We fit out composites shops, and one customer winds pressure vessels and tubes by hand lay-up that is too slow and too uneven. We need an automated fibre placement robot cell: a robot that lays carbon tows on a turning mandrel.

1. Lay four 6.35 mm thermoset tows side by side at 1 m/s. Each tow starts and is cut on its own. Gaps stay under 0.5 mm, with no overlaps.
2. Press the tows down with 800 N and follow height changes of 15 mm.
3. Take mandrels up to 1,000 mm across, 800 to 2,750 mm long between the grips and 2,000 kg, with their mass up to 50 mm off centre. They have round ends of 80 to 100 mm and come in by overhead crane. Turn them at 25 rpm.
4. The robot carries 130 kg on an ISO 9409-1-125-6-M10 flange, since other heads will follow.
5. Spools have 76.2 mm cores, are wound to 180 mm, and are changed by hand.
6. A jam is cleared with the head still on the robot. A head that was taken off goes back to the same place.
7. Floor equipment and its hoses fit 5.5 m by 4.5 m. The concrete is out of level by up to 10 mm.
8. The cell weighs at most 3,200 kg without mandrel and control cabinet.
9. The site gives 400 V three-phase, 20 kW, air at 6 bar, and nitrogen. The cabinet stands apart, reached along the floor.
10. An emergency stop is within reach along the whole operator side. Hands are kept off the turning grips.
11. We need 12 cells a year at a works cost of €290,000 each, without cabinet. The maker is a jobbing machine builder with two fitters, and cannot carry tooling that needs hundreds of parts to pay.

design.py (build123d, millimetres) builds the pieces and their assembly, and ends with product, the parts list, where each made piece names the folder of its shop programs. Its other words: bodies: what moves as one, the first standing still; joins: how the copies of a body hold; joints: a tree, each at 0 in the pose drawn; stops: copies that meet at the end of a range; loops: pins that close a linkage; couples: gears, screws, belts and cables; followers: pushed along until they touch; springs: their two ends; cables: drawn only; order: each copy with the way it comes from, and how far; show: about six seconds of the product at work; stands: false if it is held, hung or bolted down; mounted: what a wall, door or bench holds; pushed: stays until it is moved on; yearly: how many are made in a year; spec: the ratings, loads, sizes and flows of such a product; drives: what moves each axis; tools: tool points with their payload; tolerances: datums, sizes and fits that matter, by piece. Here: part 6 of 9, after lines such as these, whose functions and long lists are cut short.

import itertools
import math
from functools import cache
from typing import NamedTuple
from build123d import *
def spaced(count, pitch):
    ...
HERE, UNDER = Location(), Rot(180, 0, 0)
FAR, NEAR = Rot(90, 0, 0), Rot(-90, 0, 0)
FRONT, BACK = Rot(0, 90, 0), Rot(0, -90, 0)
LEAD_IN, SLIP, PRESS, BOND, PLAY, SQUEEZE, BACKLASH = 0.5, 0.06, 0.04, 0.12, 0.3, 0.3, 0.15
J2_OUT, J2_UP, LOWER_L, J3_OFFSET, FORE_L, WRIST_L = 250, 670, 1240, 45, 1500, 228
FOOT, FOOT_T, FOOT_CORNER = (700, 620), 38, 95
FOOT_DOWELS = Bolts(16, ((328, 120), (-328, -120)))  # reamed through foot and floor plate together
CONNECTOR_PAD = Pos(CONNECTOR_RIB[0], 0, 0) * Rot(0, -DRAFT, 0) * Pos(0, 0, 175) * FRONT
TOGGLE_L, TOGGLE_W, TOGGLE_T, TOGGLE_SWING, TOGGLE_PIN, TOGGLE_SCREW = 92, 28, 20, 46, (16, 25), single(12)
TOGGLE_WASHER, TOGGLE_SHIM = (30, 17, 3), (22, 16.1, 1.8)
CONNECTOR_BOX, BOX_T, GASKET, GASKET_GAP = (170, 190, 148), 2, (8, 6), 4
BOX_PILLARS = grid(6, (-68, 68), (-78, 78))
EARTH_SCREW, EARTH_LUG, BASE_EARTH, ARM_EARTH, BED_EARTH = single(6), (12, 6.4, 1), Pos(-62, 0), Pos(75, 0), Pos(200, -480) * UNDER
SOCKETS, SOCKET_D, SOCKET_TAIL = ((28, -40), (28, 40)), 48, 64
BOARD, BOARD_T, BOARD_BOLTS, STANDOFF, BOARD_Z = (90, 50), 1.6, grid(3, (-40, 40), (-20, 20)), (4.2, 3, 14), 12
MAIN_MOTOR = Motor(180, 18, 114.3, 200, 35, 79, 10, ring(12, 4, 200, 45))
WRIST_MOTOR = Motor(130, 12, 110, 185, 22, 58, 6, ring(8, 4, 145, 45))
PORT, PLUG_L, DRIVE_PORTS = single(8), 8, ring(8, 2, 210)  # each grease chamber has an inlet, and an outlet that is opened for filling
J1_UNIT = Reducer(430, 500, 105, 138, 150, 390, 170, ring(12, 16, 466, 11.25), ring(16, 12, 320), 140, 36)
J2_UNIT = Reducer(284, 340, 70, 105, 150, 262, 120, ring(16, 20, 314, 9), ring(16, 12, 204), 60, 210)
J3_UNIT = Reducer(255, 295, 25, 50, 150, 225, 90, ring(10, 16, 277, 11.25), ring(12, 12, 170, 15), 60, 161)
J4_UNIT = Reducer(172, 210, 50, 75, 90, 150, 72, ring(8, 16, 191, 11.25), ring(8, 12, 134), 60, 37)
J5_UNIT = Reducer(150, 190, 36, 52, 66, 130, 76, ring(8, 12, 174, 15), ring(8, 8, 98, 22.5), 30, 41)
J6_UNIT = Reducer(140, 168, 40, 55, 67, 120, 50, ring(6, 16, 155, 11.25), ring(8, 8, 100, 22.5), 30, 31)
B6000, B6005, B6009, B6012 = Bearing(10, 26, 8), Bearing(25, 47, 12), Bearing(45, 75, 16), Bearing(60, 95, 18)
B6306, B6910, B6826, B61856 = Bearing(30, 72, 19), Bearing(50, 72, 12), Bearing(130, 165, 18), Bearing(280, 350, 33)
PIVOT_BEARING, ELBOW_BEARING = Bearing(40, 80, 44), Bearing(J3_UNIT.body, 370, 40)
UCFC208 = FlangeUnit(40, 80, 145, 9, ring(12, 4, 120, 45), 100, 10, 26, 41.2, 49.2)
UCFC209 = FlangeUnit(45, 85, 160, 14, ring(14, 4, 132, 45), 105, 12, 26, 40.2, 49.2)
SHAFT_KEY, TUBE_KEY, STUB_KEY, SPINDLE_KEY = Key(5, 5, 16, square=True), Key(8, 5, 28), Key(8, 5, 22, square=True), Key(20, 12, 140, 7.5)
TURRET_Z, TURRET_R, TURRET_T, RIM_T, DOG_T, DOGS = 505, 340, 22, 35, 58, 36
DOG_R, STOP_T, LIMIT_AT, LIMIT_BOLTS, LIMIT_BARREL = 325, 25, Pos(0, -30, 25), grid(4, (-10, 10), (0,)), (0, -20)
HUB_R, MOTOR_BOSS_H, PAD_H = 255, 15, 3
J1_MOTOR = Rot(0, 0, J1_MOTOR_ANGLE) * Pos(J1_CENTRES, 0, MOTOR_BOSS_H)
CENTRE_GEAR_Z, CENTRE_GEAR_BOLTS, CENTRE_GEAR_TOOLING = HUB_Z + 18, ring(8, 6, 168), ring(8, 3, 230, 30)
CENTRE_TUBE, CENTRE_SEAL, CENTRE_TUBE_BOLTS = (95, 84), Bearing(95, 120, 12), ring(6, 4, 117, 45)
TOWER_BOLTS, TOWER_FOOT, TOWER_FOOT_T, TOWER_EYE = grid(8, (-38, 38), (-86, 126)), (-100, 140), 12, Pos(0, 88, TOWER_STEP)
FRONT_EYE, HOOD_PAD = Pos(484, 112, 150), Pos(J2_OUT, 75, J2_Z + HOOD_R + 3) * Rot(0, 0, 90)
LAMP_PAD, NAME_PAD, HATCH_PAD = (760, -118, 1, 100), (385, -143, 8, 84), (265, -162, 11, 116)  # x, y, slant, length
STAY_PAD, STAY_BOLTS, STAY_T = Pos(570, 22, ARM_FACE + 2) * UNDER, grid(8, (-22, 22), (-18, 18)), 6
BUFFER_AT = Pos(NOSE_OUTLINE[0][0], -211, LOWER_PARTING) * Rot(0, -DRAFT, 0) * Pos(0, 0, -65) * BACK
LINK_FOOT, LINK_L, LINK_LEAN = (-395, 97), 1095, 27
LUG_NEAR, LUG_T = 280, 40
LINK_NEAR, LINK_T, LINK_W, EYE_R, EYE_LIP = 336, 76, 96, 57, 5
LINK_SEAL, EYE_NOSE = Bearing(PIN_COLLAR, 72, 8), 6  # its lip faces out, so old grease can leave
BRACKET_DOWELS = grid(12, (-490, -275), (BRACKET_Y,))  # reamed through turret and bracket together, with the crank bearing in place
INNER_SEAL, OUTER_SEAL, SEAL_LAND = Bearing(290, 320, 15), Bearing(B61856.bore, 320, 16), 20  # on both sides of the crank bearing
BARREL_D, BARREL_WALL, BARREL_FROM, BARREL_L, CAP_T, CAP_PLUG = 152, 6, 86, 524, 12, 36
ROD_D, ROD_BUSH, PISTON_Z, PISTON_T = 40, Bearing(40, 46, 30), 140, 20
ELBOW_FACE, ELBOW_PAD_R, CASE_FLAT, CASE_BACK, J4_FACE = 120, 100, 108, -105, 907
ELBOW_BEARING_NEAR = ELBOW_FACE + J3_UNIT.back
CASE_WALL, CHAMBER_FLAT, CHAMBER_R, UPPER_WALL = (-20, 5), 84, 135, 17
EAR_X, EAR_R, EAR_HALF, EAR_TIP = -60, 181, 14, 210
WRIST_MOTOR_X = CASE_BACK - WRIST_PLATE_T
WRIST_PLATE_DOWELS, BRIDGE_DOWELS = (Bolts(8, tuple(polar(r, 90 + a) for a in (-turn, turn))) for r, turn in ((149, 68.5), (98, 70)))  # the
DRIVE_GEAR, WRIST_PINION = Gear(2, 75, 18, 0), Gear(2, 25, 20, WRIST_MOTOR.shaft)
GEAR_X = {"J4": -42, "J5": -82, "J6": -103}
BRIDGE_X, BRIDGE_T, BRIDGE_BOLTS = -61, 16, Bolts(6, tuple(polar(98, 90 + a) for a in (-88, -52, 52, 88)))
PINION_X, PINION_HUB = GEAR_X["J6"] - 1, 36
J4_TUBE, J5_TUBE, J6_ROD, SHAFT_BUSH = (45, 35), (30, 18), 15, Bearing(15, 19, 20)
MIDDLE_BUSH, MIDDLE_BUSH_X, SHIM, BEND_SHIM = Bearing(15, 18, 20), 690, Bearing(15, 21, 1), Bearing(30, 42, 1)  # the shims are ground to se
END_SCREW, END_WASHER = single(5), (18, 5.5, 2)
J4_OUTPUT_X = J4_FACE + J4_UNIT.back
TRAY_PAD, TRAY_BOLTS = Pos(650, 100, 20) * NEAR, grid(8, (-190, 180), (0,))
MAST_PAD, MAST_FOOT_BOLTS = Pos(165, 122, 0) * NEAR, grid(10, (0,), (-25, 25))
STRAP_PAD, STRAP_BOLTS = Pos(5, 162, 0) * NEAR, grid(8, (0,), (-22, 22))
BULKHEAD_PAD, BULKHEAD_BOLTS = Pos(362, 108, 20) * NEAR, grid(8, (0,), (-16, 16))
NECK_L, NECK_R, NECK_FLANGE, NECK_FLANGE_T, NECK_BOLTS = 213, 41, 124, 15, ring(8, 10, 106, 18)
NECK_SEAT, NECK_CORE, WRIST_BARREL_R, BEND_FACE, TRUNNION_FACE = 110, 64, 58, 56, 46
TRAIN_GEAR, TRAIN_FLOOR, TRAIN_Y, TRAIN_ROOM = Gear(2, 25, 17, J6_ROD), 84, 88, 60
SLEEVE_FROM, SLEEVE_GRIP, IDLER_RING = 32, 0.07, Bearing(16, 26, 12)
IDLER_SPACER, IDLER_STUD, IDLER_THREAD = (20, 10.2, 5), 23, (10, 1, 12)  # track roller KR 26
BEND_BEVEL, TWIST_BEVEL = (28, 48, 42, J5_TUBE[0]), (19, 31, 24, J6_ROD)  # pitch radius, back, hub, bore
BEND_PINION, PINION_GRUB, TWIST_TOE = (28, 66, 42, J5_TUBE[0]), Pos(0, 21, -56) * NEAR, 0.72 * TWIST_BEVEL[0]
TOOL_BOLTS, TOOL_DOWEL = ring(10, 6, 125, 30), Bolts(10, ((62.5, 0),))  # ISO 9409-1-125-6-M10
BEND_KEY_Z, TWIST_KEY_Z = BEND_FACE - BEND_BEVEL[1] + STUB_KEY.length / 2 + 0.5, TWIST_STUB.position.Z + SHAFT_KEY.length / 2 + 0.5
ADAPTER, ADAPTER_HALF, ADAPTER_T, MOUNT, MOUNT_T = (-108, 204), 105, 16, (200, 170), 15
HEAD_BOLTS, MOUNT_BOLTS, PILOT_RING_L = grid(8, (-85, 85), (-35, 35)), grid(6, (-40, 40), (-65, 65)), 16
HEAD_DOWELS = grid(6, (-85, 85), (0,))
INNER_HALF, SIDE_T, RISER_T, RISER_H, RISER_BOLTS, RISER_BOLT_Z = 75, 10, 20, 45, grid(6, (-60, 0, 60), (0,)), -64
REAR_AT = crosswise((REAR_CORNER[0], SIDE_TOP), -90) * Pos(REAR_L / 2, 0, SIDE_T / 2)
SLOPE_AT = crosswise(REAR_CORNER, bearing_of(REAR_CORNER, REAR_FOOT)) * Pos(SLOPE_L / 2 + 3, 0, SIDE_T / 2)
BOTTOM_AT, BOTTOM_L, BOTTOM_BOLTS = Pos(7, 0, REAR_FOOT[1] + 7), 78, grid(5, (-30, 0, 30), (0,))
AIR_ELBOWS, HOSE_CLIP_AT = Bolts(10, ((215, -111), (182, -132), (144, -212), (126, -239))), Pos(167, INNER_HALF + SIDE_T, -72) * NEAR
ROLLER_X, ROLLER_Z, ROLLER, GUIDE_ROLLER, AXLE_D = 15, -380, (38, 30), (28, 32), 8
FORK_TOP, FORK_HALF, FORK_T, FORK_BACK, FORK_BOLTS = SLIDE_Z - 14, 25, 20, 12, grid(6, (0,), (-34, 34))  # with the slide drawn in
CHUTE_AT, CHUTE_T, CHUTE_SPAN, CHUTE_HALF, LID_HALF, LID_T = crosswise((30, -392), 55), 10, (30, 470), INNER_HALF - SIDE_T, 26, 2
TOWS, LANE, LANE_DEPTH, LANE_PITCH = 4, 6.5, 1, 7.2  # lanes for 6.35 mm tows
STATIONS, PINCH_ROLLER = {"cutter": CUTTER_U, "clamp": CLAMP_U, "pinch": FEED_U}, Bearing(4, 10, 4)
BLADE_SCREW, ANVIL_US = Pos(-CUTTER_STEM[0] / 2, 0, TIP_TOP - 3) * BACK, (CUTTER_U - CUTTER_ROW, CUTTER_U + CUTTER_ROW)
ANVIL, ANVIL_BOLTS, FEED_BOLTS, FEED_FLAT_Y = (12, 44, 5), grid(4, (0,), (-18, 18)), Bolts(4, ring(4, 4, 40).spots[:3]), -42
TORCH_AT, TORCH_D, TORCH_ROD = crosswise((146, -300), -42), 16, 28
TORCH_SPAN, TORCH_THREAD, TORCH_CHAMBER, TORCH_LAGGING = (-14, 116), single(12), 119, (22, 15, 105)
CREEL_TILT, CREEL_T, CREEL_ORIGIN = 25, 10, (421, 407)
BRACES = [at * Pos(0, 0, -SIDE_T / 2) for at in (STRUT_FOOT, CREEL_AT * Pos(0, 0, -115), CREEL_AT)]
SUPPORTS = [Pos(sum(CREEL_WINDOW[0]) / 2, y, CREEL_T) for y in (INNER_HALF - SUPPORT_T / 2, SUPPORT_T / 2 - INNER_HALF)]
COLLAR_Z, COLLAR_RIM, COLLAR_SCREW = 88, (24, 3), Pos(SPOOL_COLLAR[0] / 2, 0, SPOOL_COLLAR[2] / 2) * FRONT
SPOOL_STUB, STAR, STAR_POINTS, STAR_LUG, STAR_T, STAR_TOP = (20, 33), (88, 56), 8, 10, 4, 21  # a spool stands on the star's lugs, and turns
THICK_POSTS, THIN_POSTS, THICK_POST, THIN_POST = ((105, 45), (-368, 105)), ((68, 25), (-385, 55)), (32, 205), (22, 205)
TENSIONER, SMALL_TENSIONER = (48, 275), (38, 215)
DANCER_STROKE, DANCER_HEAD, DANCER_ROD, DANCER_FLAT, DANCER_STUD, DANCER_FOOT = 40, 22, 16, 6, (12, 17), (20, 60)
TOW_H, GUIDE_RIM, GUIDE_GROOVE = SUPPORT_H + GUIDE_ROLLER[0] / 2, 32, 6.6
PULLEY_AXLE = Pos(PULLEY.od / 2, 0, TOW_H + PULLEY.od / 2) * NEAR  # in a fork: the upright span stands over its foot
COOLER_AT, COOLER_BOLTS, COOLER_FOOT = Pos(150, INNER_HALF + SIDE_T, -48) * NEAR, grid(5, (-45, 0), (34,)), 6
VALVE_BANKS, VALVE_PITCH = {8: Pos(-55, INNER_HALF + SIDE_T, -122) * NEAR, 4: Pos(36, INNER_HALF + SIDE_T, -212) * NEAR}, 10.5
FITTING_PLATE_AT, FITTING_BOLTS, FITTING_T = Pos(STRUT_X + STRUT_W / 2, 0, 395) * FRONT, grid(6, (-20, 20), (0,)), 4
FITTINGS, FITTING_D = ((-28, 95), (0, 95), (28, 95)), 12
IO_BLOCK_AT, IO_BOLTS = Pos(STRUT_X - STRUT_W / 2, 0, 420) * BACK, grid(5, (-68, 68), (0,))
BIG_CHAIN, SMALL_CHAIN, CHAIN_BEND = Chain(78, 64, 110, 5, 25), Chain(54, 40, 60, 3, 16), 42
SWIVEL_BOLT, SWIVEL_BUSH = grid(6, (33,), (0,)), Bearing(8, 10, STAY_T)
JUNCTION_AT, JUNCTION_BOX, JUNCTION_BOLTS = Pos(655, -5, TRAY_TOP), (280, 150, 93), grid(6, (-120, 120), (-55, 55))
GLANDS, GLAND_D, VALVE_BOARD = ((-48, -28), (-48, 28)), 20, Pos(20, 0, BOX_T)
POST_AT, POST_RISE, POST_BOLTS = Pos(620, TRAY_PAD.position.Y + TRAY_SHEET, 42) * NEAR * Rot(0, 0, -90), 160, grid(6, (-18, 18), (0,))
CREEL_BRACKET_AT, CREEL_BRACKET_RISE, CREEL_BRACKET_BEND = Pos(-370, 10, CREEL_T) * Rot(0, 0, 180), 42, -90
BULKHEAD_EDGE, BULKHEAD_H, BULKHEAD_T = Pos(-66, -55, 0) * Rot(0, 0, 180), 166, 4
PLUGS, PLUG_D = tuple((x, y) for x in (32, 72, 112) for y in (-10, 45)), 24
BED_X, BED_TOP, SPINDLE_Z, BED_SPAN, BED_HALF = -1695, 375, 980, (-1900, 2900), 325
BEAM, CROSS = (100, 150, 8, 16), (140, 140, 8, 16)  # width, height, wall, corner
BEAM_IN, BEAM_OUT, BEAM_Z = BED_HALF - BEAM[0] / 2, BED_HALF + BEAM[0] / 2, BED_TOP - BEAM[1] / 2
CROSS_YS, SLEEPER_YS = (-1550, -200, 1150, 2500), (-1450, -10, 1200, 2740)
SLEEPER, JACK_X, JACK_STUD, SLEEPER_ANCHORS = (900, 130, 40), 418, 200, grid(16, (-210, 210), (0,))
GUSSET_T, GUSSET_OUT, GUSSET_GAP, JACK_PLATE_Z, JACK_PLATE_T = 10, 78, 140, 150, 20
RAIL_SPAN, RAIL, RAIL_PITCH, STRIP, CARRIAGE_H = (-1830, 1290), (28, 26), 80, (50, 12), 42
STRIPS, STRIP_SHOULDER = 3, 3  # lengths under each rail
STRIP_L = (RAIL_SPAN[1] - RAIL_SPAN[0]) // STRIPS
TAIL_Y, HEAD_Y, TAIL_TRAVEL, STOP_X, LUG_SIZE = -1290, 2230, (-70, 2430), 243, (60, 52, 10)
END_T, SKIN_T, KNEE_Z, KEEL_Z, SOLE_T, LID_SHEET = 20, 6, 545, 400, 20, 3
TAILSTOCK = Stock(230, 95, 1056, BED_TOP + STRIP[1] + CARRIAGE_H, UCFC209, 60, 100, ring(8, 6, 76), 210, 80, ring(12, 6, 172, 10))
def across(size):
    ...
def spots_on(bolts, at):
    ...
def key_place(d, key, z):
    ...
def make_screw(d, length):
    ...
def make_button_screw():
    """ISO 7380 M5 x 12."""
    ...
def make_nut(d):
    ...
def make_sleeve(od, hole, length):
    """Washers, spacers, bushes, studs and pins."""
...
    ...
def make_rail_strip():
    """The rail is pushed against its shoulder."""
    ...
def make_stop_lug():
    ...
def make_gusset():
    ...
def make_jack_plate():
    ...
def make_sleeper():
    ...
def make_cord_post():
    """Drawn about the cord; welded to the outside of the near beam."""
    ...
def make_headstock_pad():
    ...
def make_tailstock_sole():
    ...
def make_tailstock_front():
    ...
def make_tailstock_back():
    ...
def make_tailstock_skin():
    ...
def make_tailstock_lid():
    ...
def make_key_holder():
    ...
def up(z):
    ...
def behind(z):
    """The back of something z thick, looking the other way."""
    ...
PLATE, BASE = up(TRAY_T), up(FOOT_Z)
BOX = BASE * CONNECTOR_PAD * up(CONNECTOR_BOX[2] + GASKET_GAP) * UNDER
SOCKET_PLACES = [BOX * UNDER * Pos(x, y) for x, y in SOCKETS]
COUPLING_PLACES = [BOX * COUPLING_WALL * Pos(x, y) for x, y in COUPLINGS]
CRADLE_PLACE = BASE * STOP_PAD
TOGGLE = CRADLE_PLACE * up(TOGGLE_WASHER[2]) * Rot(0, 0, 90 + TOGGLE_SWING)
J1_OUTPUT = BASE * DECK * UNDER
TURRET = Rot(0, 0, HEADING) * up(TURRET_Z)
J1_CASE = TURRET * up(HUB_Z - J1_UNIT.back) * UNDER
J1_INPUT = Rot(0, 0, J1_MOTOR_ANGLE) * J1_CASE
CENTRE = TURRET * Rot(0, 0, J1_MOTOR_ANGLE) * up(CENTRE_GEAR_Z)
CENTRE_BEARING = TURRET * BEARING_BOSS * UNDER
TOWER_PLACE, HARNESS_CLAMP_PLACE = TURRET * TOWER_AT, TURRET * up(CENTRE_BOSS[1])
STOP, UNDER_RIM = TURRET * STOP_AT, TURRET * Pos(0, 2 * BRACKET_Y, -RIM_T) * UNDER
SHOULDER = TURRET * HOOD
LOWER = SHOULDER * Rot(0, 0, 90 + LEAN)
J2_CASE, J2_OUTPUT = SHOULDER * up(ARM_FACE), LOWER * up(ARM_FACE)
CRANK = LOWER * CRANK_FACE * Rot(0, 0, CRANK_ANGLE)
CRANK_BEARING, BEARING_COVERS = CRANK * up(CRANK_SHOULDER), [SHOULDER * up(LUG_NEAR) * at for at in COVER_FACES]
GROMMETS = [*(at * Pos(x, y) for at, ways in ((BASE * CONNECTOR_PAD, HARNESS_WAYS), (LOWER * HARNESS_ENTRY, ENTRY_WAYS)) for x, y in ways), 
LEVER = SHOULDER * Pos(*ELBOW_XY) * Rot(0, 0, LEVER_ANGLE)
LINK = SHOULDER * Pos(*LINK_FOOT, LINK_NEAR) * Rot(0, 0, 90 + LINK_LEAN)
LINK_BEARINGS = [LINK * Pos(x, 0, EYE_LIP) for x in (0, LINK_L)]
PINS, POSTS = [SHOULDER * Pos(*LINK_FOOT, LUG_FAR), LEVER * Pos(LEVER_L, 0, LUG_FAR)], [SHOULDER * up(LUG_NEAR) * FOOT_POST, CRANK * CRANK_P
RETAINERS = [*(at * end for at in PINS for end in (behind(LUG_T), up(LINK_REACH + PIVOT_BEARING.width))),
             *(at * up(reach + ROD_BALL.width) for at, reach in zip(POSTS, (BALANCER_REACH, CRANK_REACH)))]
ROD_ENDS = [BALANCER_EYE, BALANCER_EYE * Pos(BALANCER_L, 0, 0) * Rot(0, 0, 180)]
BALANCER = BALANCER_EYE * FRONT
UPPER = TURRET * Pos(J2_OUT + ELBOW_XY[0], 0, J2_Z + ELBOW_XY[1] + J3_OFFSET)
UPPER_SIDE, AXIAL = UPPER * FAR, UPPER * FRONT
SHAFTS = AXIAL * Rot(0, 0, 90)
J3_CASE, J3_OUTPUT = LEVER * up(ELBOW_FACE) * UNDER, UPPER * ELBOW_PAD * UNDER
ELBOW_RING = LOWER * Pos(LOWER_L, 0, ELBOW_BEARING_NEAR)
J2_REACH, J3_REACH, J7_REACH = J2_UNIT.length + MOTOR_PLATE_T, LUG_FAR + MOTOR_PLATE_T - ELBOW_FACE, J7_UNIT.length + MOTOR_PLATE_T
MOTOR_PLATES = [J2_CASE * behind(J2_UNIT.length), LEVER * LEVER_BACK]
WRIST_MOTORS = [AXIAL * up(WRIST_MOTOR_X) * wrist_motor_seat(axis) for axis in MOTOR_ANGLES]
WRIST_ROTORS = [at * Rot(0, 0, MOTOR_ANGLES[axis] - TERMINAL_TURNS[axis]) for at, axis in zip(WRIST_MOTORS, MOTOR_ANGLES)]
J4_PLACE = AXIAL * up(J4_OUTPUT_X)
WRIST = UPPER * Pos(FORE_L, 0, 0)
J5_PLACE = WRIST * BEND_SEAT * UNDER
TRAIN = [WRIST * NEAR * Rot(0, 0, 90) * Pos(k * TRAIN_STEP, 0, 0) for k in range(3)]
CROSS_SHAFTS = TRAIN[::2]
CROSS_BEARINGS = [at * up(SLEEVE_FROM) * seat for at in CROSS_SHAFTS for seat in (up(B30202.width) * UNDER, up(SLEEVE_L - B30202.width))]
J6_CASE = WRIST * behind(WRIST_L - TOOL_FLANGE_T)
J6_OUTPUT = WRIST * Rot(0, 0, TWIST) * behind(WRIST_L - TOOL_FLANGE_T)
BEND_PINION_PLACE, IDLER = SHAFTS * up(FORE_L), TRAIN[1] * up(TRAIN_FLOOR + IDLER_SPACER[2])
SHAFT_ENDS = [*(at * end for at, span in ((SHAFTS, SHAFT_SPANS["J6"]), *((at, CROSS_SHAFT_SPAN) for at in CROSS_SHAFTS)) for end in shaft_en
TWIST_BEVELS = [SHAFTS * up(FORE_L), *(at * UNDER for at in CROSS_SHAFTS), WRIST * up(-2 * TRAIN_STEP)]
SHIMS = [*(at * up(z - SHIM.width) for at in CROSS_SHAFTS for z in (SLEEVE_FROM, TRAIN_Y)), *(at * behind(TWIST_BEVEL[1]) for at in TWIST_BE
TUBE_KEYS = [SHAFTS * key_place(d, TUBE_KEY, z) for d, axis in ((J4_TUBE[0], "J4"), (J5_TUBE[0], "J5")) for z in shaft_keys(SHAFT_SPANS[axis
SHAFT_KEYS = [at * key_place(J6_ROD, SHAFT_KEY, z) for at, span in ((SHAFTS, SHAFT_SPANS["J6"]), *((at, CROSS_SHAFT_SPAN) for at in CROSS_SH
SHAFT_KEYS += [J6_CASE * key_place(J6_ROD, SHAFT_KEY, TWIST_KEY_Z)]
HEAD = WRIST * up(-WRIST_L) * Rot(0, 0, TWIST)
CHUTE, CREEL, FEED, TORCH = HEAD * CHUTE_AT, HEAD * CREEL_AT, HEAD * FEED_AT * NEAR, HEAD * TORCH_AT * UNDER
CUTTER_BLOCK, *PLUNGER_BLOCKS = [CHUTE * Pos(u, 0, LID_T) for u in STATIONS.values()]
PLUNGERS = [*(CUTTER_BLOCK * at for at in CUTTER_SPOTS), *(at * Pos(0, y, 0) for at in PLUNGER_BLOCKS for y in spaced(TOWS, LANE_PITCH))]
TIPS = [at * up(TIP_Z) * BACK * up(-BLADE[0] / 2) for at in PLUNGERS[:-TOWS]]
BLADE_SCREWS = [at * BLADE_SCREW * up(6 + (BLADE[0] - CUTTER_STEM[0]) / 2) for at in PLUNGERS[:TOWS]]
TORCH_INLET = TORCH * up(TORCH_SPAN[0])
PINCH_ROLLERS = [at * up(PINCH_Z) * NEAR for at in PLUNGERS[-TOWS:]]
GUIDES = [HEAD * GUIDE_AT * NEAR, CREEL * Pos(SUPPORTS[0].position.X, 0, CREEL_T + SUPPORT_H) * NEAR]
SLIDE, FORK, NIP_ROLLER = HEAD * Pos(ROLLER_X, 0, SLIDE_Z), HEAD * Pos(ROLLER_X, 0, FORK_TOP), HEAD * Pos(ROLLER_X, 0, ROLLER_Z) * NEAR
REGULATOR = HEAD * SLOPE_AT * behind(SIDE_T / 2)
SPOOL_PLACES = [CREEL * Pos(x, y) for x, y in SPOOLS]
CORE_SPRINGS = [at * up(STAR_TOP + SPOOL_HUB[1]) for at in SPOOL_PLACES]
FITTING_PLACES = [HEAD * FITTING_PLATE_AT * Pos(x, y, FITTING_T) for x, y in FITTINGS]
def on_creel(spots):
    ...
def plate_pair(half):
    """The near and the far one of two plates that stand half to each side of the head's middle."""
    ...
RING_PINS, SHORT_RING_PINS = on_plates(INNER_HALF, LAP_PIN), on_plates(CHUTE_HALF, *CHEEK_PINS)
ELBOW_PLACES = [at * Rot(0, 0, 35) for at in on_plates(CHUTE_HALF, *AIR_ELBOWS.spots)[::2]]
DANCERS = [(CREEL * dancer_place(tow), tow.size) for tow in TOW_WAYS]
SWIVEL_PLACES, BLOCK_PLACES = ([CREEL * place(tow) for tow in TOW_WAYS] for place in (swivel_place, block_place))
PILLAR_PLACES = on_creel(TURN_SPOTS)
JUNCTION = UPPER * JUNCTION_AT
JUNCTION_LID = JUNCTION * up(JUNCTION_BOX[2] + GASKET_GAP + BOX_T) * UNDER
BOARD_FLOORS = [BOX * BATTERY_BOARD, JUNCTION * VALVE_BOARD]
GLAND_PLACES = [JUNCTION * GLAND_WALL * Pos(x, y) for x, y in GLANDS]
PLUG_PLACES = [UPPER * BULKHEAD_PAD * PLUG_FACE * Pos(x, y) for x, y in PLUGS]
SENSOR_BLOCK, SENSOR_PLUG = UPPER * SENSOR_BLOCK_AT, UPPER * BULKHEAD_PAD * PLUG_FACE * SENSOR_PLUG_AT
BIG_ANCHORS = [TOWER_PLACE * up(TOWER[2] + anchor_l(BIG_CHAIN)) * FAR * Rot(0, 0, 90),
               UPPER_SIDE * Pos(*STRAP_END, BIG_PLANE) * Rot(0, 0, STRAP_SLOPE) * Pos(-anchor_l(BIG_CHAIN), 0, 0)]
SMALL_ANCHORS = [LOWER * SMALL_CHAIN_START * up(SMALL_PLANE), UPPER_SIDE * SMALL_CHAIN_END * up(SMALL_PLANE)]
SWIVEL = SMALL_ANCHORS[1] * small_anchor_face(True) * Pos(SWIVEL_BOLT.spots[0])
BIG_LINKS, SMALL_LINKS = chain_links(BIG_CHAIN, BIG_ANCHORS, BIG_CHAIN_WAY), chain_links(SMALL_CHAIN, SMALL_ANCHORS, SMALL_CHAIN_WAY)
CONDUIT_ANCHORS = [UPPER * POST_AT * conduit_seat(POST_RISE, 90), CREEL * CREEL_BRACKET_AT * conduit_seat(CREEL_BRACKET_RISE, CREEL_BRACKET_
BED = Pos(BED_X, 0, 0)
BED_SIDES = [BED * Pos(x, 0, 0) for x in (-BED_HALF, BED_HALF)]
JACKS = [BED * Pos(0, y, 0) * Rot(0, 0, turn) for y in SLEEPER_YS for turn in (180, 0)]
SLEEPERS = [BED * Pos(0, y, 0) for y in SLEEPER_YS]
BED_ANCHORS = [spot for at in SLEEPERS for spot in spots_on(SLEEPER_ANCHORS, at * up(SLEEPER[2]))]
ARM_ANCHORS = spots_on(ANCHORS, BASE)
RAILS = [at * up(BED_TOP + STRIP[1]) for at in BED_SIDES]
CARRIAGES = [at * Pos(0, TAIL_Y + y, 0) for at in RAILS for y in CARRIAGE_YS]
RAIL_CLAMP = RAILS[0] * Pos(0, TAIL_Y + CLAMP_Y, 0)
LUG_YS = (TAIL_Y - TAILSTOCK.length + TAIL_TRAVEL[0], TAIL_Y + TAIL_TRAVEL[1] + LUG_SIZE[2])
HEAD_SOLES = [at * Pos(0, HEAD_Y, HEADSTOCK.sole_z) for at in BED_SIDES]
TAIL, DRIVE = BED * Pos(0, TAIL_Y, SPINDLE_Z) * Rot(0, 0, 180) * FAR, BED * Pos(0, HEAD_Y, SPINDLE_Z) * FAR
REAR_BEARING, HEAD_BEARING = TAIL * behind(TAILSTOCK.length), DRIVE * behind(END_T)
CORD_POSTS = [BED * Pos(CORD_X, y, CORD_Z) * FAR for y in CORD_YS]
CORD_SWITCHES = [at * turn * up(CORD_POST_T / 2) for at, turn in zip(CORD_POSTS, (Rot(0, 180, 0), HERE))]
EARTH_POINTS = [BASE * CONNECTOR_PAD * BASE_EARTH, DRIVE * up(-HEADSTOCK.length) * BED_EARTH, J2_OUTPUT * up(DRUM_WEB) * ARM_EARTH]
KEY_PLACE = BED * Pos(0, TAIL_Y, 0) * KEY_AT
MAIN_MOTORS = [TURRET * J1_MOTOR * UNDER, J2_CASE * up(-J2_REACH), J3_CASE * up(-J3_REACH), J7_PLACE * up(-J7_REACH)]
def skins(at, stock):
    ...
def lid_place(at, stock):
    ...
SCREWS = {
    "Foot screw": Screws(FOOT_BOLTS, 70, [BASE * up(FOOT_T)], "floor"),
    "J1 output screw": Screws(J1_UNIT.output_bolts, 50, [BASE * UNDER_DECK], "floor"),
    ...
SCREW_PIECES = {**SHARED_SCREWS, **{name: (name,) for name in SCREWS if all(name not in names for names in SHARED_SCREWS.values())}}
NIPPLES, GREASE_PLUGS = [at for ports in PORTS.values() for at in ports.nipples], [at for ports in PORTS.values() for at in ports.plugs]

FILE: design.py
def fitted(piece):
    """Each copy of a screw with its place."""
    groups = [SCREWS[name] for name in SCREW_PIECES[piece]]
    return [(at, make_screw(bolts.d, length)) for bolts, length, faces, _ in groups for face in faces for at in spots_on(bolts, face)]


def screw_copies():
    """Each group's share of its piece's copies."""
    for piece, names in SCREW_PIECES.items():
        numbers = itertools.count(1)
        for name in names:
            yield name, [f"{piece}-{next(numbers)}" for _ in SCREWS[name].faces for _ in SCREWS[name].bolts.spots]


if __name__ == "__main__":
    assembly = Compound(children=[
        HERE * make_drip_tray(),  # Drip tray-1
        PLATE * make_floor_plate(),  # Floor plate-1
        *[place * make_stud(20, 78) for place in [at * up(35) for at in ARM_ANCHORS]],  # Arm anchor
        *[place * make_sleeve(37, 21, 3) for place in ARM_ANCHORS],  # Arm anchor washer
        *[place * make_nut(20) for place in [at * up(3) for at in ARM_ANCHORS]],  # Arm anchor nut
        BASE * make_base(),  # Base-1
        *[place * make_sleeve(FOOT_DOWELS.d, 0, 60) for place in spots_on(FOOT_DOWELS, BASE * up(FOOT_T - 60))],  # Base dowel
        *[place * make_grommet() for place in GROMMETS],  # Grommet
        BASE * CONNECTOR_PAD * make_gasket(CONNECTOR_BOX),  # Box gasket-1
        BASE * UNDER_DECK * UNDER * make_centre_tube(),  # Centre tube-1
        *[place * make_pillar(6, CONNECTOR_BOX[2] + GASKET_GAP - BOX_T) for place in spots_on(BOX_PILLARS, BASE * CONNECTOR_PAD)],  # Box pillar
        *[place * make_sleeve(*EARTH_LUG) for place in EARTH_POINTS],  # Earth lug
        BOX * make_connector_box(),  # Connector box-1
        *[place * make_socket(SOCKET_D, 95, 18, SOCKET_TAIL) for place in SOCKET_PLACES],  # Harness socket
        *[place * make_panel_nut(SOCKET_D) for place in [at * behind(BOX_T) for at in SOCKET_PLACES]],  # Socket nut
        *[place * make_socket(FITTING_D, 45, 30) for place in COUPLING_PLACES],  # Supply coupling
        *[place * make_panel_nut(FITTING_D) for place in [at * behind(BOX_T) for at in COUPLING_PLACES]],  # Coupling nut
        *[place * make_sleeve(*STANDOFF) for place in [spot for at in BOARD_FLOORS for spot in spots_on(BOARD_BOLTS, at * up(-BOX_T))]],  # Board standoff
        BOARD_FLOORS[0] * up(BOARD_Z) * make_battery_board(),  # Battery board-1
        STOP * make_stop_block(),  # Stop block-1
        STOP * LIMIT_AT * make_limit_switch(),  # Limit switch-1
        CRADLE_PLACE * make_stop_cradle(),  # Stop cradle-1
        CRADLE_PLACE * make_sleeve(*TOGGLE_WASHER),  # Toggle washer-1
        TOGGLE * make_stop_lever(),  # Stop lever-1
        CRADLE_PLACE * up(TOGGLE_PIN[1] - TOGGLE_SHIM[2]) * make_sleeve(*TOGGLE_SHIM),  # Toggle shim-1
        CRADLE_PLACE * make_toggle_screw(),  # Toggle screw-1
        J1_OUTPUT * make_reducer_output(J1_UNIT),  # J1 reducer output-1
        J1_CASE * make_reducer_case(J1_UNIT),  # J1 reducer case-1
        J1_INPUT * make_reducer_input(J1_UNIT),  # J1 reducer input-1
        CENTRE * make_centre_gear(),  # Centre gear-1
        CENTRE_BEARING * make_inner_ring(B6826),  # Centre bearing inner ring-1
        CENTRE_BEARING * make_outer_ring(B6826),  # Centre bearing outer ring-1
        CENTRE_BEARING * up(B6826.width) * make_lip_seal(CENTRE_SEAL),  # Centre seal-1
        TURRET * make_turret(),  # Turret-1
        *[place * make_motor_case(MAIN_MOTOR) for place in MAIN_MOTORS],  # Main motor case
        *[place * make_motor_brake(MAIN_MOTOR) for place in MAIN_MOTORS],  # Main motor brake
        *[place * make_motor_encoder(MAIN_MOTOR) for place in MAIN_MOTORS],  # Main motor encoder
        *[place * make_motor_rotor(MAIN_MOTOR) for place in MAIN_MOTORS],  # Main motor rotor
        TURRET * J1_MOTOR * up(CENTRE_GEAR_Z - 1 - MOTOR_BOSS_H) * make_j1_pinion(),  # J1 pinion-1
        HARNESS_CLAMP_PLACE * make_harness_clamp(),  # Harness clamp-1
        TOWER_PLACE * make_chain_tower(),  # Chain tower-1
        *[place * make_eye_bolt() for place in [TURRET * FRONT_EYE, TOWER_PLACE * TOWER_EYE]],  # Eye bolt
        *[place * make_grease_nipple() for place in NIPPLES],  # Grease nipple

        *[place * make_rating_plate() for place in [TURRET * HOOD_PAD, LOWER * pad_face(NAME_PAD)]],  # Rating plate
        SHOULDER * up(LUG_NEAR) * make_link_bracket(),  # Link bracket-1
        *[place * make_sleeve(BRACKET_DOWELS.d, 0, 60) for place in spots_on(BRACKET_DOWELS, TURRET * up(-RIM_T))],  # Bracket dowel
        J2_CASE * make_reducer_case(J2_UNIT),  # J2 reducer case-1
        J2_OUTPUT * make_reducer_output(J2_UNIT),  # J2 reducer output-1
        J2_CASE * make_reducer_input(J2_UNIT, J2_REACH),  # J2 reducer input-1
        *[place * make_motor_plate() for place in MOTOR_PLATES],  # Motor plate
        LOWER * make_lower_arm(),  # Lower arm-1
        LOWER * pad_face(HATCH_PAD) * make_hatch(),  # Hatch-1
        LOWER * pad_face(LAMP_PAD) * make_lamp_base(),  # Lamp base-1
        LOWER * pad_face(LAMP_PAD) * make_lamp_lens(),  # Lamp lens-1
        LOWER * BUFFER_AT * make_buffer(),  # Buffer-1
        CRANK * make_crank_disc(),  # Crank disc-1
        CRANK_BEARING * make_inner_ring(B61856),  # Crank bearing inner ring-1
        CRANK_BEARING * make_outer_ring(B61856),  # Crank bearing outer ring-1
        *[place * make_bearing_cover() for place in BEARING_COVERS],  # Bearing cover
        BEARING_COVERS[0] * make_lip_seal(INNER_SEAL),  # Inner crank seal-1
        BEARING_COVERS[1] * make_lip_seal(OUTER_SEAL),  # Outer crank seal-1
        *[place * make_link_pin() for place in PINS],  # Link pin
        POSTS[0] * make_balancer_post(),  # Balancer post-1
        POSTS[1] * make_crank_post(),  # Crank post-1
        *[place * make_retainer() for place in RETAINERS],  # Retainer
        LINK * make_rear_link(),  # Rear link-1
        *[place * make_outer_ring(PIVOT_BEARING) for place in LINK_BEARINGS],  # Link bearing outer ring
        *[place * make_inner_ring(PIVOT_BEARING) for place in LINK_BEARINGS],  # Link bearing inner ring
        *[place * make_cap() for place in [LINK * Pos(x, 0, LINK_T - 8) for x in (0, LINK_L)]],  # Link cap
        *[place * make_lip_seal(LINK_SEAL) for place in [LINK * Pos(x, 0, -EYE_NOSE) for x in (0, LINK_L)]],  # Link seal
        *[place * make_rod_end() for place in ROD_ENDS],  # Rod end
        *[place * make_rod_end_ball() for place in ROD_ENDS],  # Rod end ball
        BALANCER * make_balancer_barrel(),  # Balancer barrel-1
        BALANCER * up(BARREL_FROM) * make_rear_cap(),  # Rear cap-1
        BALANCER * up(BARREL_TO) * UNDER * make_front_cap(),  # Front cap-1
        BALANCER * up(BARREL_TO + CAP_T) * UNDER * make_bush(ROD_BUSH),  # Rod bush-1
        BALANCER * make_balancer_rod(),  # Balancer rod-1
        BALANCER * up(PISTON_Z) * make_piston(),  # Piston-1
        BALANCER * up(PISTON_Z + PISTON_T) * make_balancer_spring(),  # Balancer spring-1
        BALANCER * up(PISTON_Z + PISTON_T) * make_inner_spring(),  # Inner spring-1
        ELBOW_RING * make_outer_ring(ELBOW_BEARING),  # Elbow bearing outer ring-1
        LEVER * up(ELBOW_BEARING_NEAR) * make_inner_ring(ELBOW_BEARING),  # Elbow bearing inner ring-1
        LEVER * make_elbow_lever(),  # Elbow lever-1
        J3_CASE * make_reducer_case(J3_UNIT),  # J3 reducer case-1
        J3_OUTPUT * make_reducer_output(J3_UNIT),  # J3 reducer output-1
        J3_CASE * make_reducer_input(J3_UNIT, J3_REACH),  # J3 reducer input-1
        UPPER * make_upper_arm(),  # Upper arm-1
        AXIAL * up(CASE_WALL[0]) * make_outer_ring(B6012),  # J4 bearing outer ring-1
        AXIAL * up(CASE_WALL[0]) * make_inner_ring(B6012),  # J4 bearing inner ring-1
        AXIAL * up(BRIDGE_X) * make_outer_ring(B6009),  # J5 bearing outer ring-1
        AXIAL * up(BRIDGE_X) * make_inner_ring(B6009),  # J5 bearing inner ring-1
        AXIAL * up(CASE_BACK - B6005.width) * make_outer_ring(B6005),  # J6 bearing outer ring-1
        AXIAL * up(CASE_BACK - B6005.width) * make_inner_ring(B6005),  # J6 bearing inner ring-1
        *[place * make_sleeve(12, 6.4, CASE_WALL[0] - BRIDGE_X - BRIDGE_T) for place in spots_on(BRIDGE_BOLTS, UPPER * WALL_SEAT)],  # Bridge spacer
        AXIAL * up(BRIDGE_X) * make_bearing_bridge(),  # Bearing bridge-1
        *[place * make_sleeve(BRIDGE_DOWELS.d, 0, 50) for place in spots_on(BRIDGE_DOWELS, AXIAL * up(BRIDGE_X))],  # Bridge dowel
        *[place * make_sleeve(WRIST_PLATE_DOWELS.d, 0, 24) for place in spots_on(WRIST_PLATE_DOWELS, AXIAL * up(CASE_BACK - 12))],  # Plate dowel
        AXIAL * up(WRIST_MOTOR_X) * make_wrist_motor_plate(),  # Wrist motor plate-1
        *[place * make_motor_case(WRIST_MOTOR) for place in WRIST_MOTORS],  # Wrist motor case
        *[place * make_motor_brake(WRIST_MOTOR) for place in WRIST_MOTORS],  # Wrist motor brake
        *[place * make_motor_encoder(WRIST_MOTOR) for place in WRIST_MOTORS],  # Wrist motor encoder
        *[place * make_motor_rotor(WRIST_MOTOR) for place in WRIST_ROTORS],  # Wrist motor rotor
        WRIST_ROTORS[0] * up(pinion_end("J4") - WRIST_MOTOR_X) * UNDER * make_long_pinion(),  # Long pinion-1
        *[place * make_short_pinion() for place in [WRIST_ROTORS[1] * up(pinion_end("J5") - WRIST_MOTOR_X) * UNDER, WRIST_ROTORS[2] * up(PINION_X - WRIST_MOTOR_X)]],  # Short pinion
        SHAFTS * up(GEAR_X["J4"]) * make_j4_gear(),  # J4 gear-1
        SHAFTS * up(GEAR_X["J5"]) * make_j5_gear(),  # J5 gear-1
        SHAFTS * up(GEAR_X["J6"] + DRIVE_GEAR.width) * UNDER * make_j6_gear(),  # J6 gear-1
        SHAFTS * make_j4_tube(),  # J4 tube-1
        SHAFTS * make_j5_tube(),  # J5 tube-1
        SHAFTS * make_j6_rod(),  # J6 rod-1
        *[place * make_key(TUBE_KEY) for place in TUBE_KEYS],  # Tube key
        *[place * make_key(SHAFT_KEY) for place in SHAFT_KEYS],  # Shaft key
        *[place * make_bush(SHAFT_BUSH) for place in [SHAFTS * at * UNDER for at in J5_TUBE_MOUTHS]],  # Shaft bush
        SHAFTS * up(MIDDLE_BUSH_X) * make_sleeve(MIDDLE_BUSH.od - SLIP, MIDDLE_BUSH.bore + SLIP, MIDDLE_BUSH.width),  # Middle bush-1
        J4_PLACE * make_reducer_case(J4_UNIT),  # J4 reducer case-1
        J4_PLACE * make_reducer_output(J4_UNIT),  # J4 reducer output-1
        SHAFTS * up(J4_OUTPUT_X) * make_reducer_input(J4_UNIT),  # J4 reducer input-1
        J4_PLACE * make_forearm(),  # Forearm-1
        WRIST * make_wrist_body(),  # Wrist body-1
        WRIST * NECK_FACE * up(-NECK_SEAT) * make_outer_ring(B6306),  # Neck bearing outer ring-1
        WRIST * NECK_FACE * up(-NECK_SEAT) * make_inner_ring(B6306),  # Neck bearing inner ring-1
        WRIST * NECK_FACE * up(B6306.width - NECK_SEAT) * make_neck_spacer(),  # Neck spacer-1
        SHAFTS * up(FORE_L - NECK_L + NECK_SEAT) * make_bevel_spacer(),  # Bevel spacer-1
        WRIST * TRUNNION_SEAT * up(-B6910.width) * make_outer_ring(B6910),  # Trunnion bearing outer ring-1
        WRIST * TRUNNION_SEAT * up(-B6910.width) * make_inner_ring(B6910),  # Trunnion bearing inner ring-1
        BEND_PINION_PLACE * make_bevel(BEND_PINION),  # Bend pinion-1
        BEND_PINION_PLACE * PINION_GRUB * make_set_screw(5, 6),  # Pinion set screw-1
        WRIST * NEAR * make_bevel(BEND_BEVEL),  # Bend bevel-1
        WRIST * NEAR * behind(BEND_BEVEL[1]) * make_sleeve(BEND_SHIM.od, BEND_SHIM.bore + 0.1, BEND_SHIM.width),  # Bend shim-1
        *[place * make_sleeve(*END_WASHER) for place in SHAFT_ENDS],  # End washer
        *[place * make_button_screw() for place in [at * up(END_WASHER[2]) for at in SHAFT_ENDS]],  # End screw
        *[place * make_bevel(TWIST_BEVEL) for place in TWIST_BEVELS],  # Twist bevel
        J5_PLACE * make_reducer_output(J5_UNIT),  # J5 reducer output-1
        J5_PLACE * make_reducer_case(J5_UNIT),  # J5 reducer case-1
        J5_PLACE * make_reducer_input(J5_UNIT),  # J5 reducer input-1
        J5_PLACE * key_place(J5_UNIT.sleeve, STUB_KEY, BEND_KEY_Z) * make_key(STUB_KEY),  # Bend key-1
        WRIST * make_wrist_housing(),  # Wrist housing-1
        J5_PLACE * behind(J5_UNIT.back) * make_wrist_cap(),  # Wrist cap-1
        *[place * make_bearing_sleeve() for place in [at * up(SLEEVE_FROM) for at in CROSS_SHAFTS]],  # Bearing sleeve
        *[place * make_cross_bearing_outer_ring() for place in CROSS_BEARINGS],  # Cross bearing outer ring
        *[place * make_cross_bearing_inner_ring() for place in CROSS_BEARINGS],  # Cross bearing inner ring
        *[place * make_cross_shaft() for place in CROSS_SHAFTS],  # Cross shaft
        *[place * make_sleeve(SHIM.od, SHIM.bore + 0.1, SHIM.width) for place in SHIMS],  # Shim
        *[place * make_train_gear() for place in [at * up(TRAIN_Y) for at in CROSS_SHAFTS]],  # Train gear
        TRAIN[1] * up(TRAIN_FLOOR) * make_sleeve(*IDLER_SPACER),  # Idler spacer-1
        IDLER * make_idler_stud(),  # Idler stud-1
        IDLER * up(0.7) * make_sleeve(IDLER_RING.od, IDLER_RING.bore + 0.1, IDLER_RING.width),  # Idler ring-1
        TRAIN[1] * up(TRAIN_Y) * make_idler_gear(),  # Idler gear-1
        WRIST * CHEEK_FACE * make_keyhole_cover(),  # Keyhole cover-1
        *[place * make_set_screw(PORT.d, PLUG_L) for place in GREASE_PLUGS],  # Grease plug
        J6_CASE * make_reducer_case(J6_UNIT),  # J6 reducer case-1
        J6_OUTPUT * make_reducer_output(J6_UNIT),  # J6 reducer output-1
        J6_CASE * make_reducer_input(J6_UNIT),  # J6 reducer input-1
        J6_OUTPUT * make_tool_flange(),  # Tool flange-1
        HEAD * up(-PILOT_RING_L / 2) * make_pilot_ring(),  # Pilot ring-1
        HEAD * Pos(*TOOL_DOWEL.spots[0], -12) * make_sleeve(TOOL_DOWEL.d, 0, 24),  # Tool dowel-1
        HEAD * make_adapter_plate(),  # Adapter plate-1
        *[place * make_sleeve(HEAD_DOWELS.d, 0, 24) for place in spots_on(HEAD_DOWELS, HEAD * up(-ADAPTER_T - 12))],  # Head dowel
        HEAD * up(-ADAPTER_T) * make_mount_plate(),  # Mount plate-1
        *[place * make_riser() for place in [HEAD * Pos(0, y, RISER_TOP) for y in across(2 * INNER_HALF - RISER_T)]],  # Riser
        *[place * make_side_plate() for place in plate_pair(INNER_HALF)],  # Side plate
        plate_pair(CHUTE_HALF)[0] * make_near_cheek(),  # Near cheek-1
        plate_pair(CHUTE_HALF)[1] * make_far_cheek(),  # Far cheek-1
        HEAD * REAR_AT * make_rear_plate(),  # Rear plate-1
        HEAD * SLOPE_AT * make_slope_plate(),  # Slope plate-1
        HEAD * BOTTOM_AT * make_bottom_plate(),  # Bottom plate-1
        *[place * make_ring_pin() for place in RING_PINS],  # Ring pin
        *[place * make_short_ring_pin() for place in SHORT_RING_PINS],  # Short ring pin
        *[place * make_air_elbow() for place in ELBOW_PLACES],  # Air elbow
        HEAD * HOSE_CLIP_AT * make_hose_clip(),  # Hose clip-1
        REGULATOR * make_regulator(),  # Regulator-1
        SLIDE * make_slide_body(),  # Slide body-1
        SLIDE * make_slide_rods(),  # Slide rods-1
        FORK * FRONT * Rot(0, 0, 90) * make_roller_fork(),  # Roller fork-1
        NIP_ROLLER * up(-FORK_HALF) * make_sleeve(AXLE_D, 0, 2 * FORK_HALF),  # Roller axle-1
        NIP_ROLLER * make_tyre_core(ROLLER),  # Roller core-1
        NIP_ROLLER * make_tyre(ROLLER),  # Roller tyre-1
        CHUTE * make_chute(),  # Chute-1
        *[place * make_anvil() for place in [CHUTE * Pos(u, 0, -LANE_DEPTH - ANVIL[2]) for u in ANVIL_US]],  # Anvil
        CHUTE * make_chute_lid(),  # Chute lid-1
        CUTTER_BLOCK * make_cutter_block(),  # Cutter block-1
        *[place * make_cutter_plunger() for place in PLUNGERS[:TOWS]],  # Cutter plunger
        *[place * make_set_screw(3, 6) for place in BLADE_SCREWS],  # Blade screw
        *[place * make_plunger_block() for place in PLUNGER_BLOCKS],  # Plunger block
        *[place * make_plunger() for place in PLUNGERS[TOWS:-TOWS]],  # Plunger
        *[place * make_pinch_plunger() for place in PLUNGERS[-TOWS:]],  # Pinch plunger
        *[place * make_sleeve(PINCH_ROLLER.od, PINCH_ROLLER.bore, PINCH_ROLLER.width) for place in [at * up(-PINCH_ROLLER.width / 2) for at in PINCH_ROLLERS]],  # Pinch roller
        *[place * make_blade() for place in TIPS[:TOWS]],  # Blade
        *[place * make_clamp_pad() for place in TIPS[TOWS:]],  # Clamp pad
        FEED * up(-INNER_HALF) * make_feed_motor(),  # Feed motor-1
        FEED * up(-INNER_HALF) * make_feed_motor_shaft(),  # Feed motor shaft-1
        FEED * make_feed_roller(),  # Feed roller-1
        FEED * Pos(AXLE_D / 2 + 5.3, 0, FEED_FLAT_Y) * FRONT * make_set_screw(4, 6),  # Feed set screw-1
        FEED * up(CHUTE_HALF + 1) * make_outer_ring(B6000),  # Feed bearing outer ring-1
        FEED * up(CHUTE_HALF + 1) * make_inner_ring(B6000),  # Feed bearing inner ring-1
        *[place * make_guide_axle() for place in GUIDES],  # Guide axle
        *[place * make_tyre_core(GUIDE_ROLLER) for place in GUIDES],  # Guide core
        *[place * make_guide_tyre() for place in GUIDES],  # Guide tyre
        *[place * make_shaft_support() for place in [CREEL * at for at in SUPPORTS]],  # Shaft support
        HEAD * TORCH_AT * make_torch_rod(),  # Torch rod-1
        TORCH * make_torch_tube(),  # Torch tube-1
        TORCH_INLET * make_torch_element(),  # Torch element-1
        TORCH * up(TORCH_LAGGING[1]) * make_sleeve(TORCH_LAGGING[0], TORCH_D, TORCH_LAGGING[2] - TORCH_LAGGING[1]),  # Torch lagging-1
        HEAD * TORCH_AT * Pos(TORCH_D / 2 + 6, 0, 0) * FRONT * make_set_screw(5, 6),  # Torch set screw-1
        HEAD * COOLER_AT * make_cooler(),  # Cooler-1
        HEAD * COOLER_AT * make_cooler_nozzle(),  # Cooler nozzle-1
        HEAD * VALVE_BANKS[8] * make_valve_bank(8),  # Cutter valve bank-1
        HEAD * VALVE_BANKS[8] * make_valve_coils(8),  # Cutter valve coils-1
        HEAD * VALVE_BANKS[4] * make_valve_bank(4),  # Pinch valve bank-1
        HEAD * VALVE_BANKS[4] * make_valve_coils(4),  # Pinch valve coils-1
        *[place * make_cranked_arm() for place in plate_pair(ADAPTER_HALF)],  # Cranked arm
        *[place * make_brace() for place in [HEAD * at for at in BRACES]],  # Brace
        HEAD * make_strut(),  # Strut-1
        CREEL * make_creel_plate(),  # Creel plate-1
        *[place * make_spool_brake() for place in SPOOL_PLACES],  # Spool brake
        *[place * make_spool_brake_rotor() for place in SPOOL_PLACES],  # Spool brake rotor
        *[place * make_spool_rod() for place in [at * up(-10) for at in SPOOL_PLACES]],  # Spool rod
        *[place * make_spool_star() for place in [at * up(STAR_TOP - STAR_T) for at in SPOOL_PLACES]],  # Spool star
        *[place * make_spool_hub() for place in [at * up(STAR_TOP) for at in SPOOL_PLACES]],  # Spool hub
        *[place * make_core_spring() for place in CORE_SPRINGS],  # Core spring
        *[place * make_spool_collar() for place in [at * up(COLLAR_Z) for at in SPOOL_PLACES]],  # Spool collar
        *[place * make_set_screw(5, 6) for place in [at * up(COLLAR_Z) * COLLAR_SCREW * up(1) for at in SPOOL_PLACES]],  # Collar screw
        *[place * make_thick_post() for place in on_creel(THICK_POSTS)],  # Thick post
        *[place * make_thin_post() for place in on_creel(THIN_POSTS)],  # Thin post
        *[place * make_tensioner(TENSIONER) for place, _ in DANCERS[:1]],  # Tensioner
        *[place * make_tensioner_head(TENSIONER) for place, _ in DANCERS[:1]],  # Tensioner head
        *[place * make_pulley() for place in [at * dancer_axle(size) for at, size in DANCERS[:1]]],  # Tensioner roller
        *[place * make_tensioner(SMALL_TENSIONER) for place, _ in DANCERS[1:]],  # Small tensioner
        *[place * make_tensioner_head(SMALL_TENSIONER) for place, _ in DANCERS[1:]],  # Small tensioner head
        *[place * make_pulley() for place in [at * dancer_axle(size) for at, size in DANCERS[1:]]],  # Small tensioner roller
        *[place * make_panel_nut(DANCER_STUD[0]) for place in [at * behind(CREEL_T) for at, _ in DANCERS]],  # Tensioner nut
        *[place * make_swivel_base() for place in SWIVEL_PLACES],  # Swivel base
        *[place * make_swivel_fork() for place in SWIVEL_PLACES],  # Swivel fork
        *[place * PULLEY_AXLE * make_pulley() for place in SWIVEL_PLACES],  # Swivel pulley
        *[place * make_pulley_block() for place in BLOCK_PLACES],  # Pulley block
        *[place * PULLEY_AXLE * make_pulley() for place in BLOCK_PLACES],  # Block pulley
        *[place * make_pulley_pillar() for place in PILLAR_PLACES],  # Pulley pillar
        *[place * up(TOW_H) * make_pulley() for place in PILLAR_PLACES],  # Lane pulley
        HEAD * FITTING_PLATE_AT * make_fitting_plate(),  # Fitting plate-1
        *[place * make_socket(FITTING_D, 45, 30) for place in FITTING_PLACES],  # Gas fitting
        *[place * make_panel_nut(FITTING_D) for place in [at * behind(FITTING_T) for at in FITTING_PLACES]],  # Fitting nut

        HEAD * IO_BLOCK_AT * make_io_block(),  # IO block-1
        CREEL * CREEL_BRACKET_AT * make_creel_bracket(),  # Creel bracket-1
        UPPER * TRAY_PAD * make_arm_tray(),  # Arm tray-1
        JUNCTION * make_junction_box(),  # Junction box-1
        *[place * make_pillar(6, JUNCTION_BOX[2] + GASKET_GAP - BOX_T) for place in spots_on(JUNCTION_BOLTS, JUNCTION * up(BOX_T))],  # Junction pillar
        BOARD_FLOORS[1] * up(BOARD_Z) * make_valve_board(),  # Valve board-1
        JUNCTION_LID * make_junction_lid(),  # Junction lid-1
        JUNCTION_LID * up(BOX_T) * make_gasket(JUNCTION_BOX),  # Lid gasket-1
        SENSOR_BLOCK * make_sensor_block(),  # Sensor block-1
        SENSOR_PLUG * make_sensor_plug(),  # Sensor plug-1
        *[place * make_socket(GLAND_D, 30, 10) for place in GLAND_PLACES],  # Gland
        *[place * make_panel_nut(GLAND_D) for place in [at * behind(BOX_T) for at in GLAND_PLACES]],  # Gland nut
        UPPER * POST_AT * make_conduit_post(),  # Conduit post-1
        UPPER * BULKHEAD_PAD * make_bulkhead(),  # Bulkhead-1
        *[place * make_socket(PLUG_D, 62, 28) for place in PLUG_PLACES],  # Plug
        *[place * make_panel_nut(PLUG_D) for place in [at * behind(BULKHEAD_T) for at in PLUG_PLACES]],  # Plug nut
        UPPER * MAST_PAD * make_mast(),  # Mast-1
        UPPER * make_boom_mount(),  # Boom mount-1
        UPPER * make_boom(),  # Boom-1
        UPPER * STRAP_PAD * make_chain_strap(),  # Chain strap-1
        LOWER * up(STAY_PAD.position.Z - STAY_T) * make_lower_stay(),  # Lower stay-1
        UPPER_SIDE * up(-EAR_HALF - STAY_T) * make_upper_stay(),  # Upper stay-1
        BIG_ANCHORS[0] * make_chain_anchor(BIG_CHAIN, False),  # Big chain foot-1
        *[place * make_chain_link(BIG_CHAIN) for place in BIG_LINKS],  # Big chain link
        BIG_ANCHORS[1] * make_chain_anchor(BIG_CHAIN, True),  # Big chain head-1
        SMALL_ANCHORS[0] * make_chain_anchor(SMALL_CHAIN, False),  # Small chain foot-1
        *[place * make_chain_link(SMALL_CHAIN) for place in SMALL_LINKS],  # Small chain link
        SMALL_ANCHORS[1] * make_chain_anchor(SMALL_CHAIN, True),  # Small chain head-1
        SWIVEL * make_bush(SWIVEL_BUSH),  # Swivel bush-1
        SWIVEL * make_shoulder_screw(),  # Swivel screw-1
        *[place * make_conduit_holder() for place in CONDUIT_ANCHORS],  # Conduit holder
        *[place * make_sleeper() for place in SLEEPERS],  # Sleeper
        *[place * make_stud(16, 68) for place in [at * up(28) for at in BED_ANCHORS]],  # Bed anchor
        *[place * make_sleeve(30, 17, 3) for place in BED_ANCHORS],  # Bed anchor washer
        *[place * make_nut(16) for place in [at * up(3) for at in BED_ANCHORS]],  # Bed anchor nut
        *[place * make_stud(20, JACK_STUD) for place in [at * Pos(JACK_X, 0, JACK_STUD + 3) for at in JACKS]],  # Jack stud
        *[place * make_nut(20) for place in [at * Pos(JACK_X, 0, JACK_PLATE_Z) * UNDER for at in JACKS]],  # Jack nut
        *[place * make_nut(20) for place in [at * Pos(JACK_X, 0, JACK_PLATE_Z + JACK_PLATE_T) for at in JACKS]],  # Lock nut
        *[place * make_bed_beam() for place in [at * Pos(0, BED_SPAN[0], BEAM_Z) * NEAR for at in BED_SIDES]],  # Bed beam
        *[place * make_cross_member() for place in [BED * Pos(-BEAM_IN, y, BEAM_Z) * FRONT * Rot(0, 0, 90) for y in CROSS_YS]],  # Cross member
        *[place * make_gusset() for place in [at * Pos(BEAM_OUT, y, 0) * FAR for at in JACKS for y in across(GUSSET_GAP + GUSSET_T)]],  # Gusset
        *[place * make_jack_plate() for place in [at * Pos(BEAM_OUT, 0, JACK_PLATE_Z) for at in JACKS]],  # Jack plate
        *[place * make_stop_lug() for place in [BED * Pos(x, y, BEAM_Z + CROSS[1] / 2) * FAR for y in LUG_YS for x in (-STOP_X, STOP_X)]],  # Stop lug
        *[place * make_rail_strip() for place in [at * Pos(0, sum(RAIL_SPAN) / 2 + y, BED_TOP) for at in BED_SIDES for y in spaced(STRIPS, STRIP_L)]],  # Rail strip
        *[place * make_headstock_pad() for place in [at * up(-SOLE_T) for at in HEAD_SOLES]],  # Headstock pad
        *[place * make_cord_post() for place in CORD_POSTS],  # Cord post
        *[place * make_cord_switch() for place in CORD_SWITCHES],  # Cord switch
        *[place * make_rail() for place in RAILS],  # Rail
        *[place * make_carriage() for place in CARRIAGES],  # Carriage
        RAIL_CLAMP * make_rail_clamp(),  # Rail clamp-1
        *[place * make_tailstock_sole() for place in [at * Pos(0, TAIL_Y, TAILSTOCK.sole_z) for at in BED_SIDES]],  # Tailstock sole
        TAIL * up(-END_T) * make_tailstock_front(),  # Tailstock front-1
        TAIL * up(-TAILSTOCK.length) * make_tailstock_back(),  # Tailstock back-1
        *[place * make_tailstock_skin() for place in skins(TAIL, TAILSTOCK)],  # Tailstock skin
        lid_place(TAIL, TAILSTOCK) * make_tailstock_lid(),  # Tailstock lid-1
        KEY_PLACE * make_key_holder(),  # Key holder-1
        KEY_PLACE * up(22) * make_chuck_key(),  # Chuck key-1
        TAIL * make_flange_housing(UCFC209),  # Tail bearing housing-1
        TAIL * make_flange_insert(UCFC209),  # Tail bearing insert-1
        REAR_BEARING * make_flange_housing(UCFC208),  # Rear bearing housing-1
        REAR_BEARING * make_flange_insert(UCFC208),  # Rear bearing insert-1
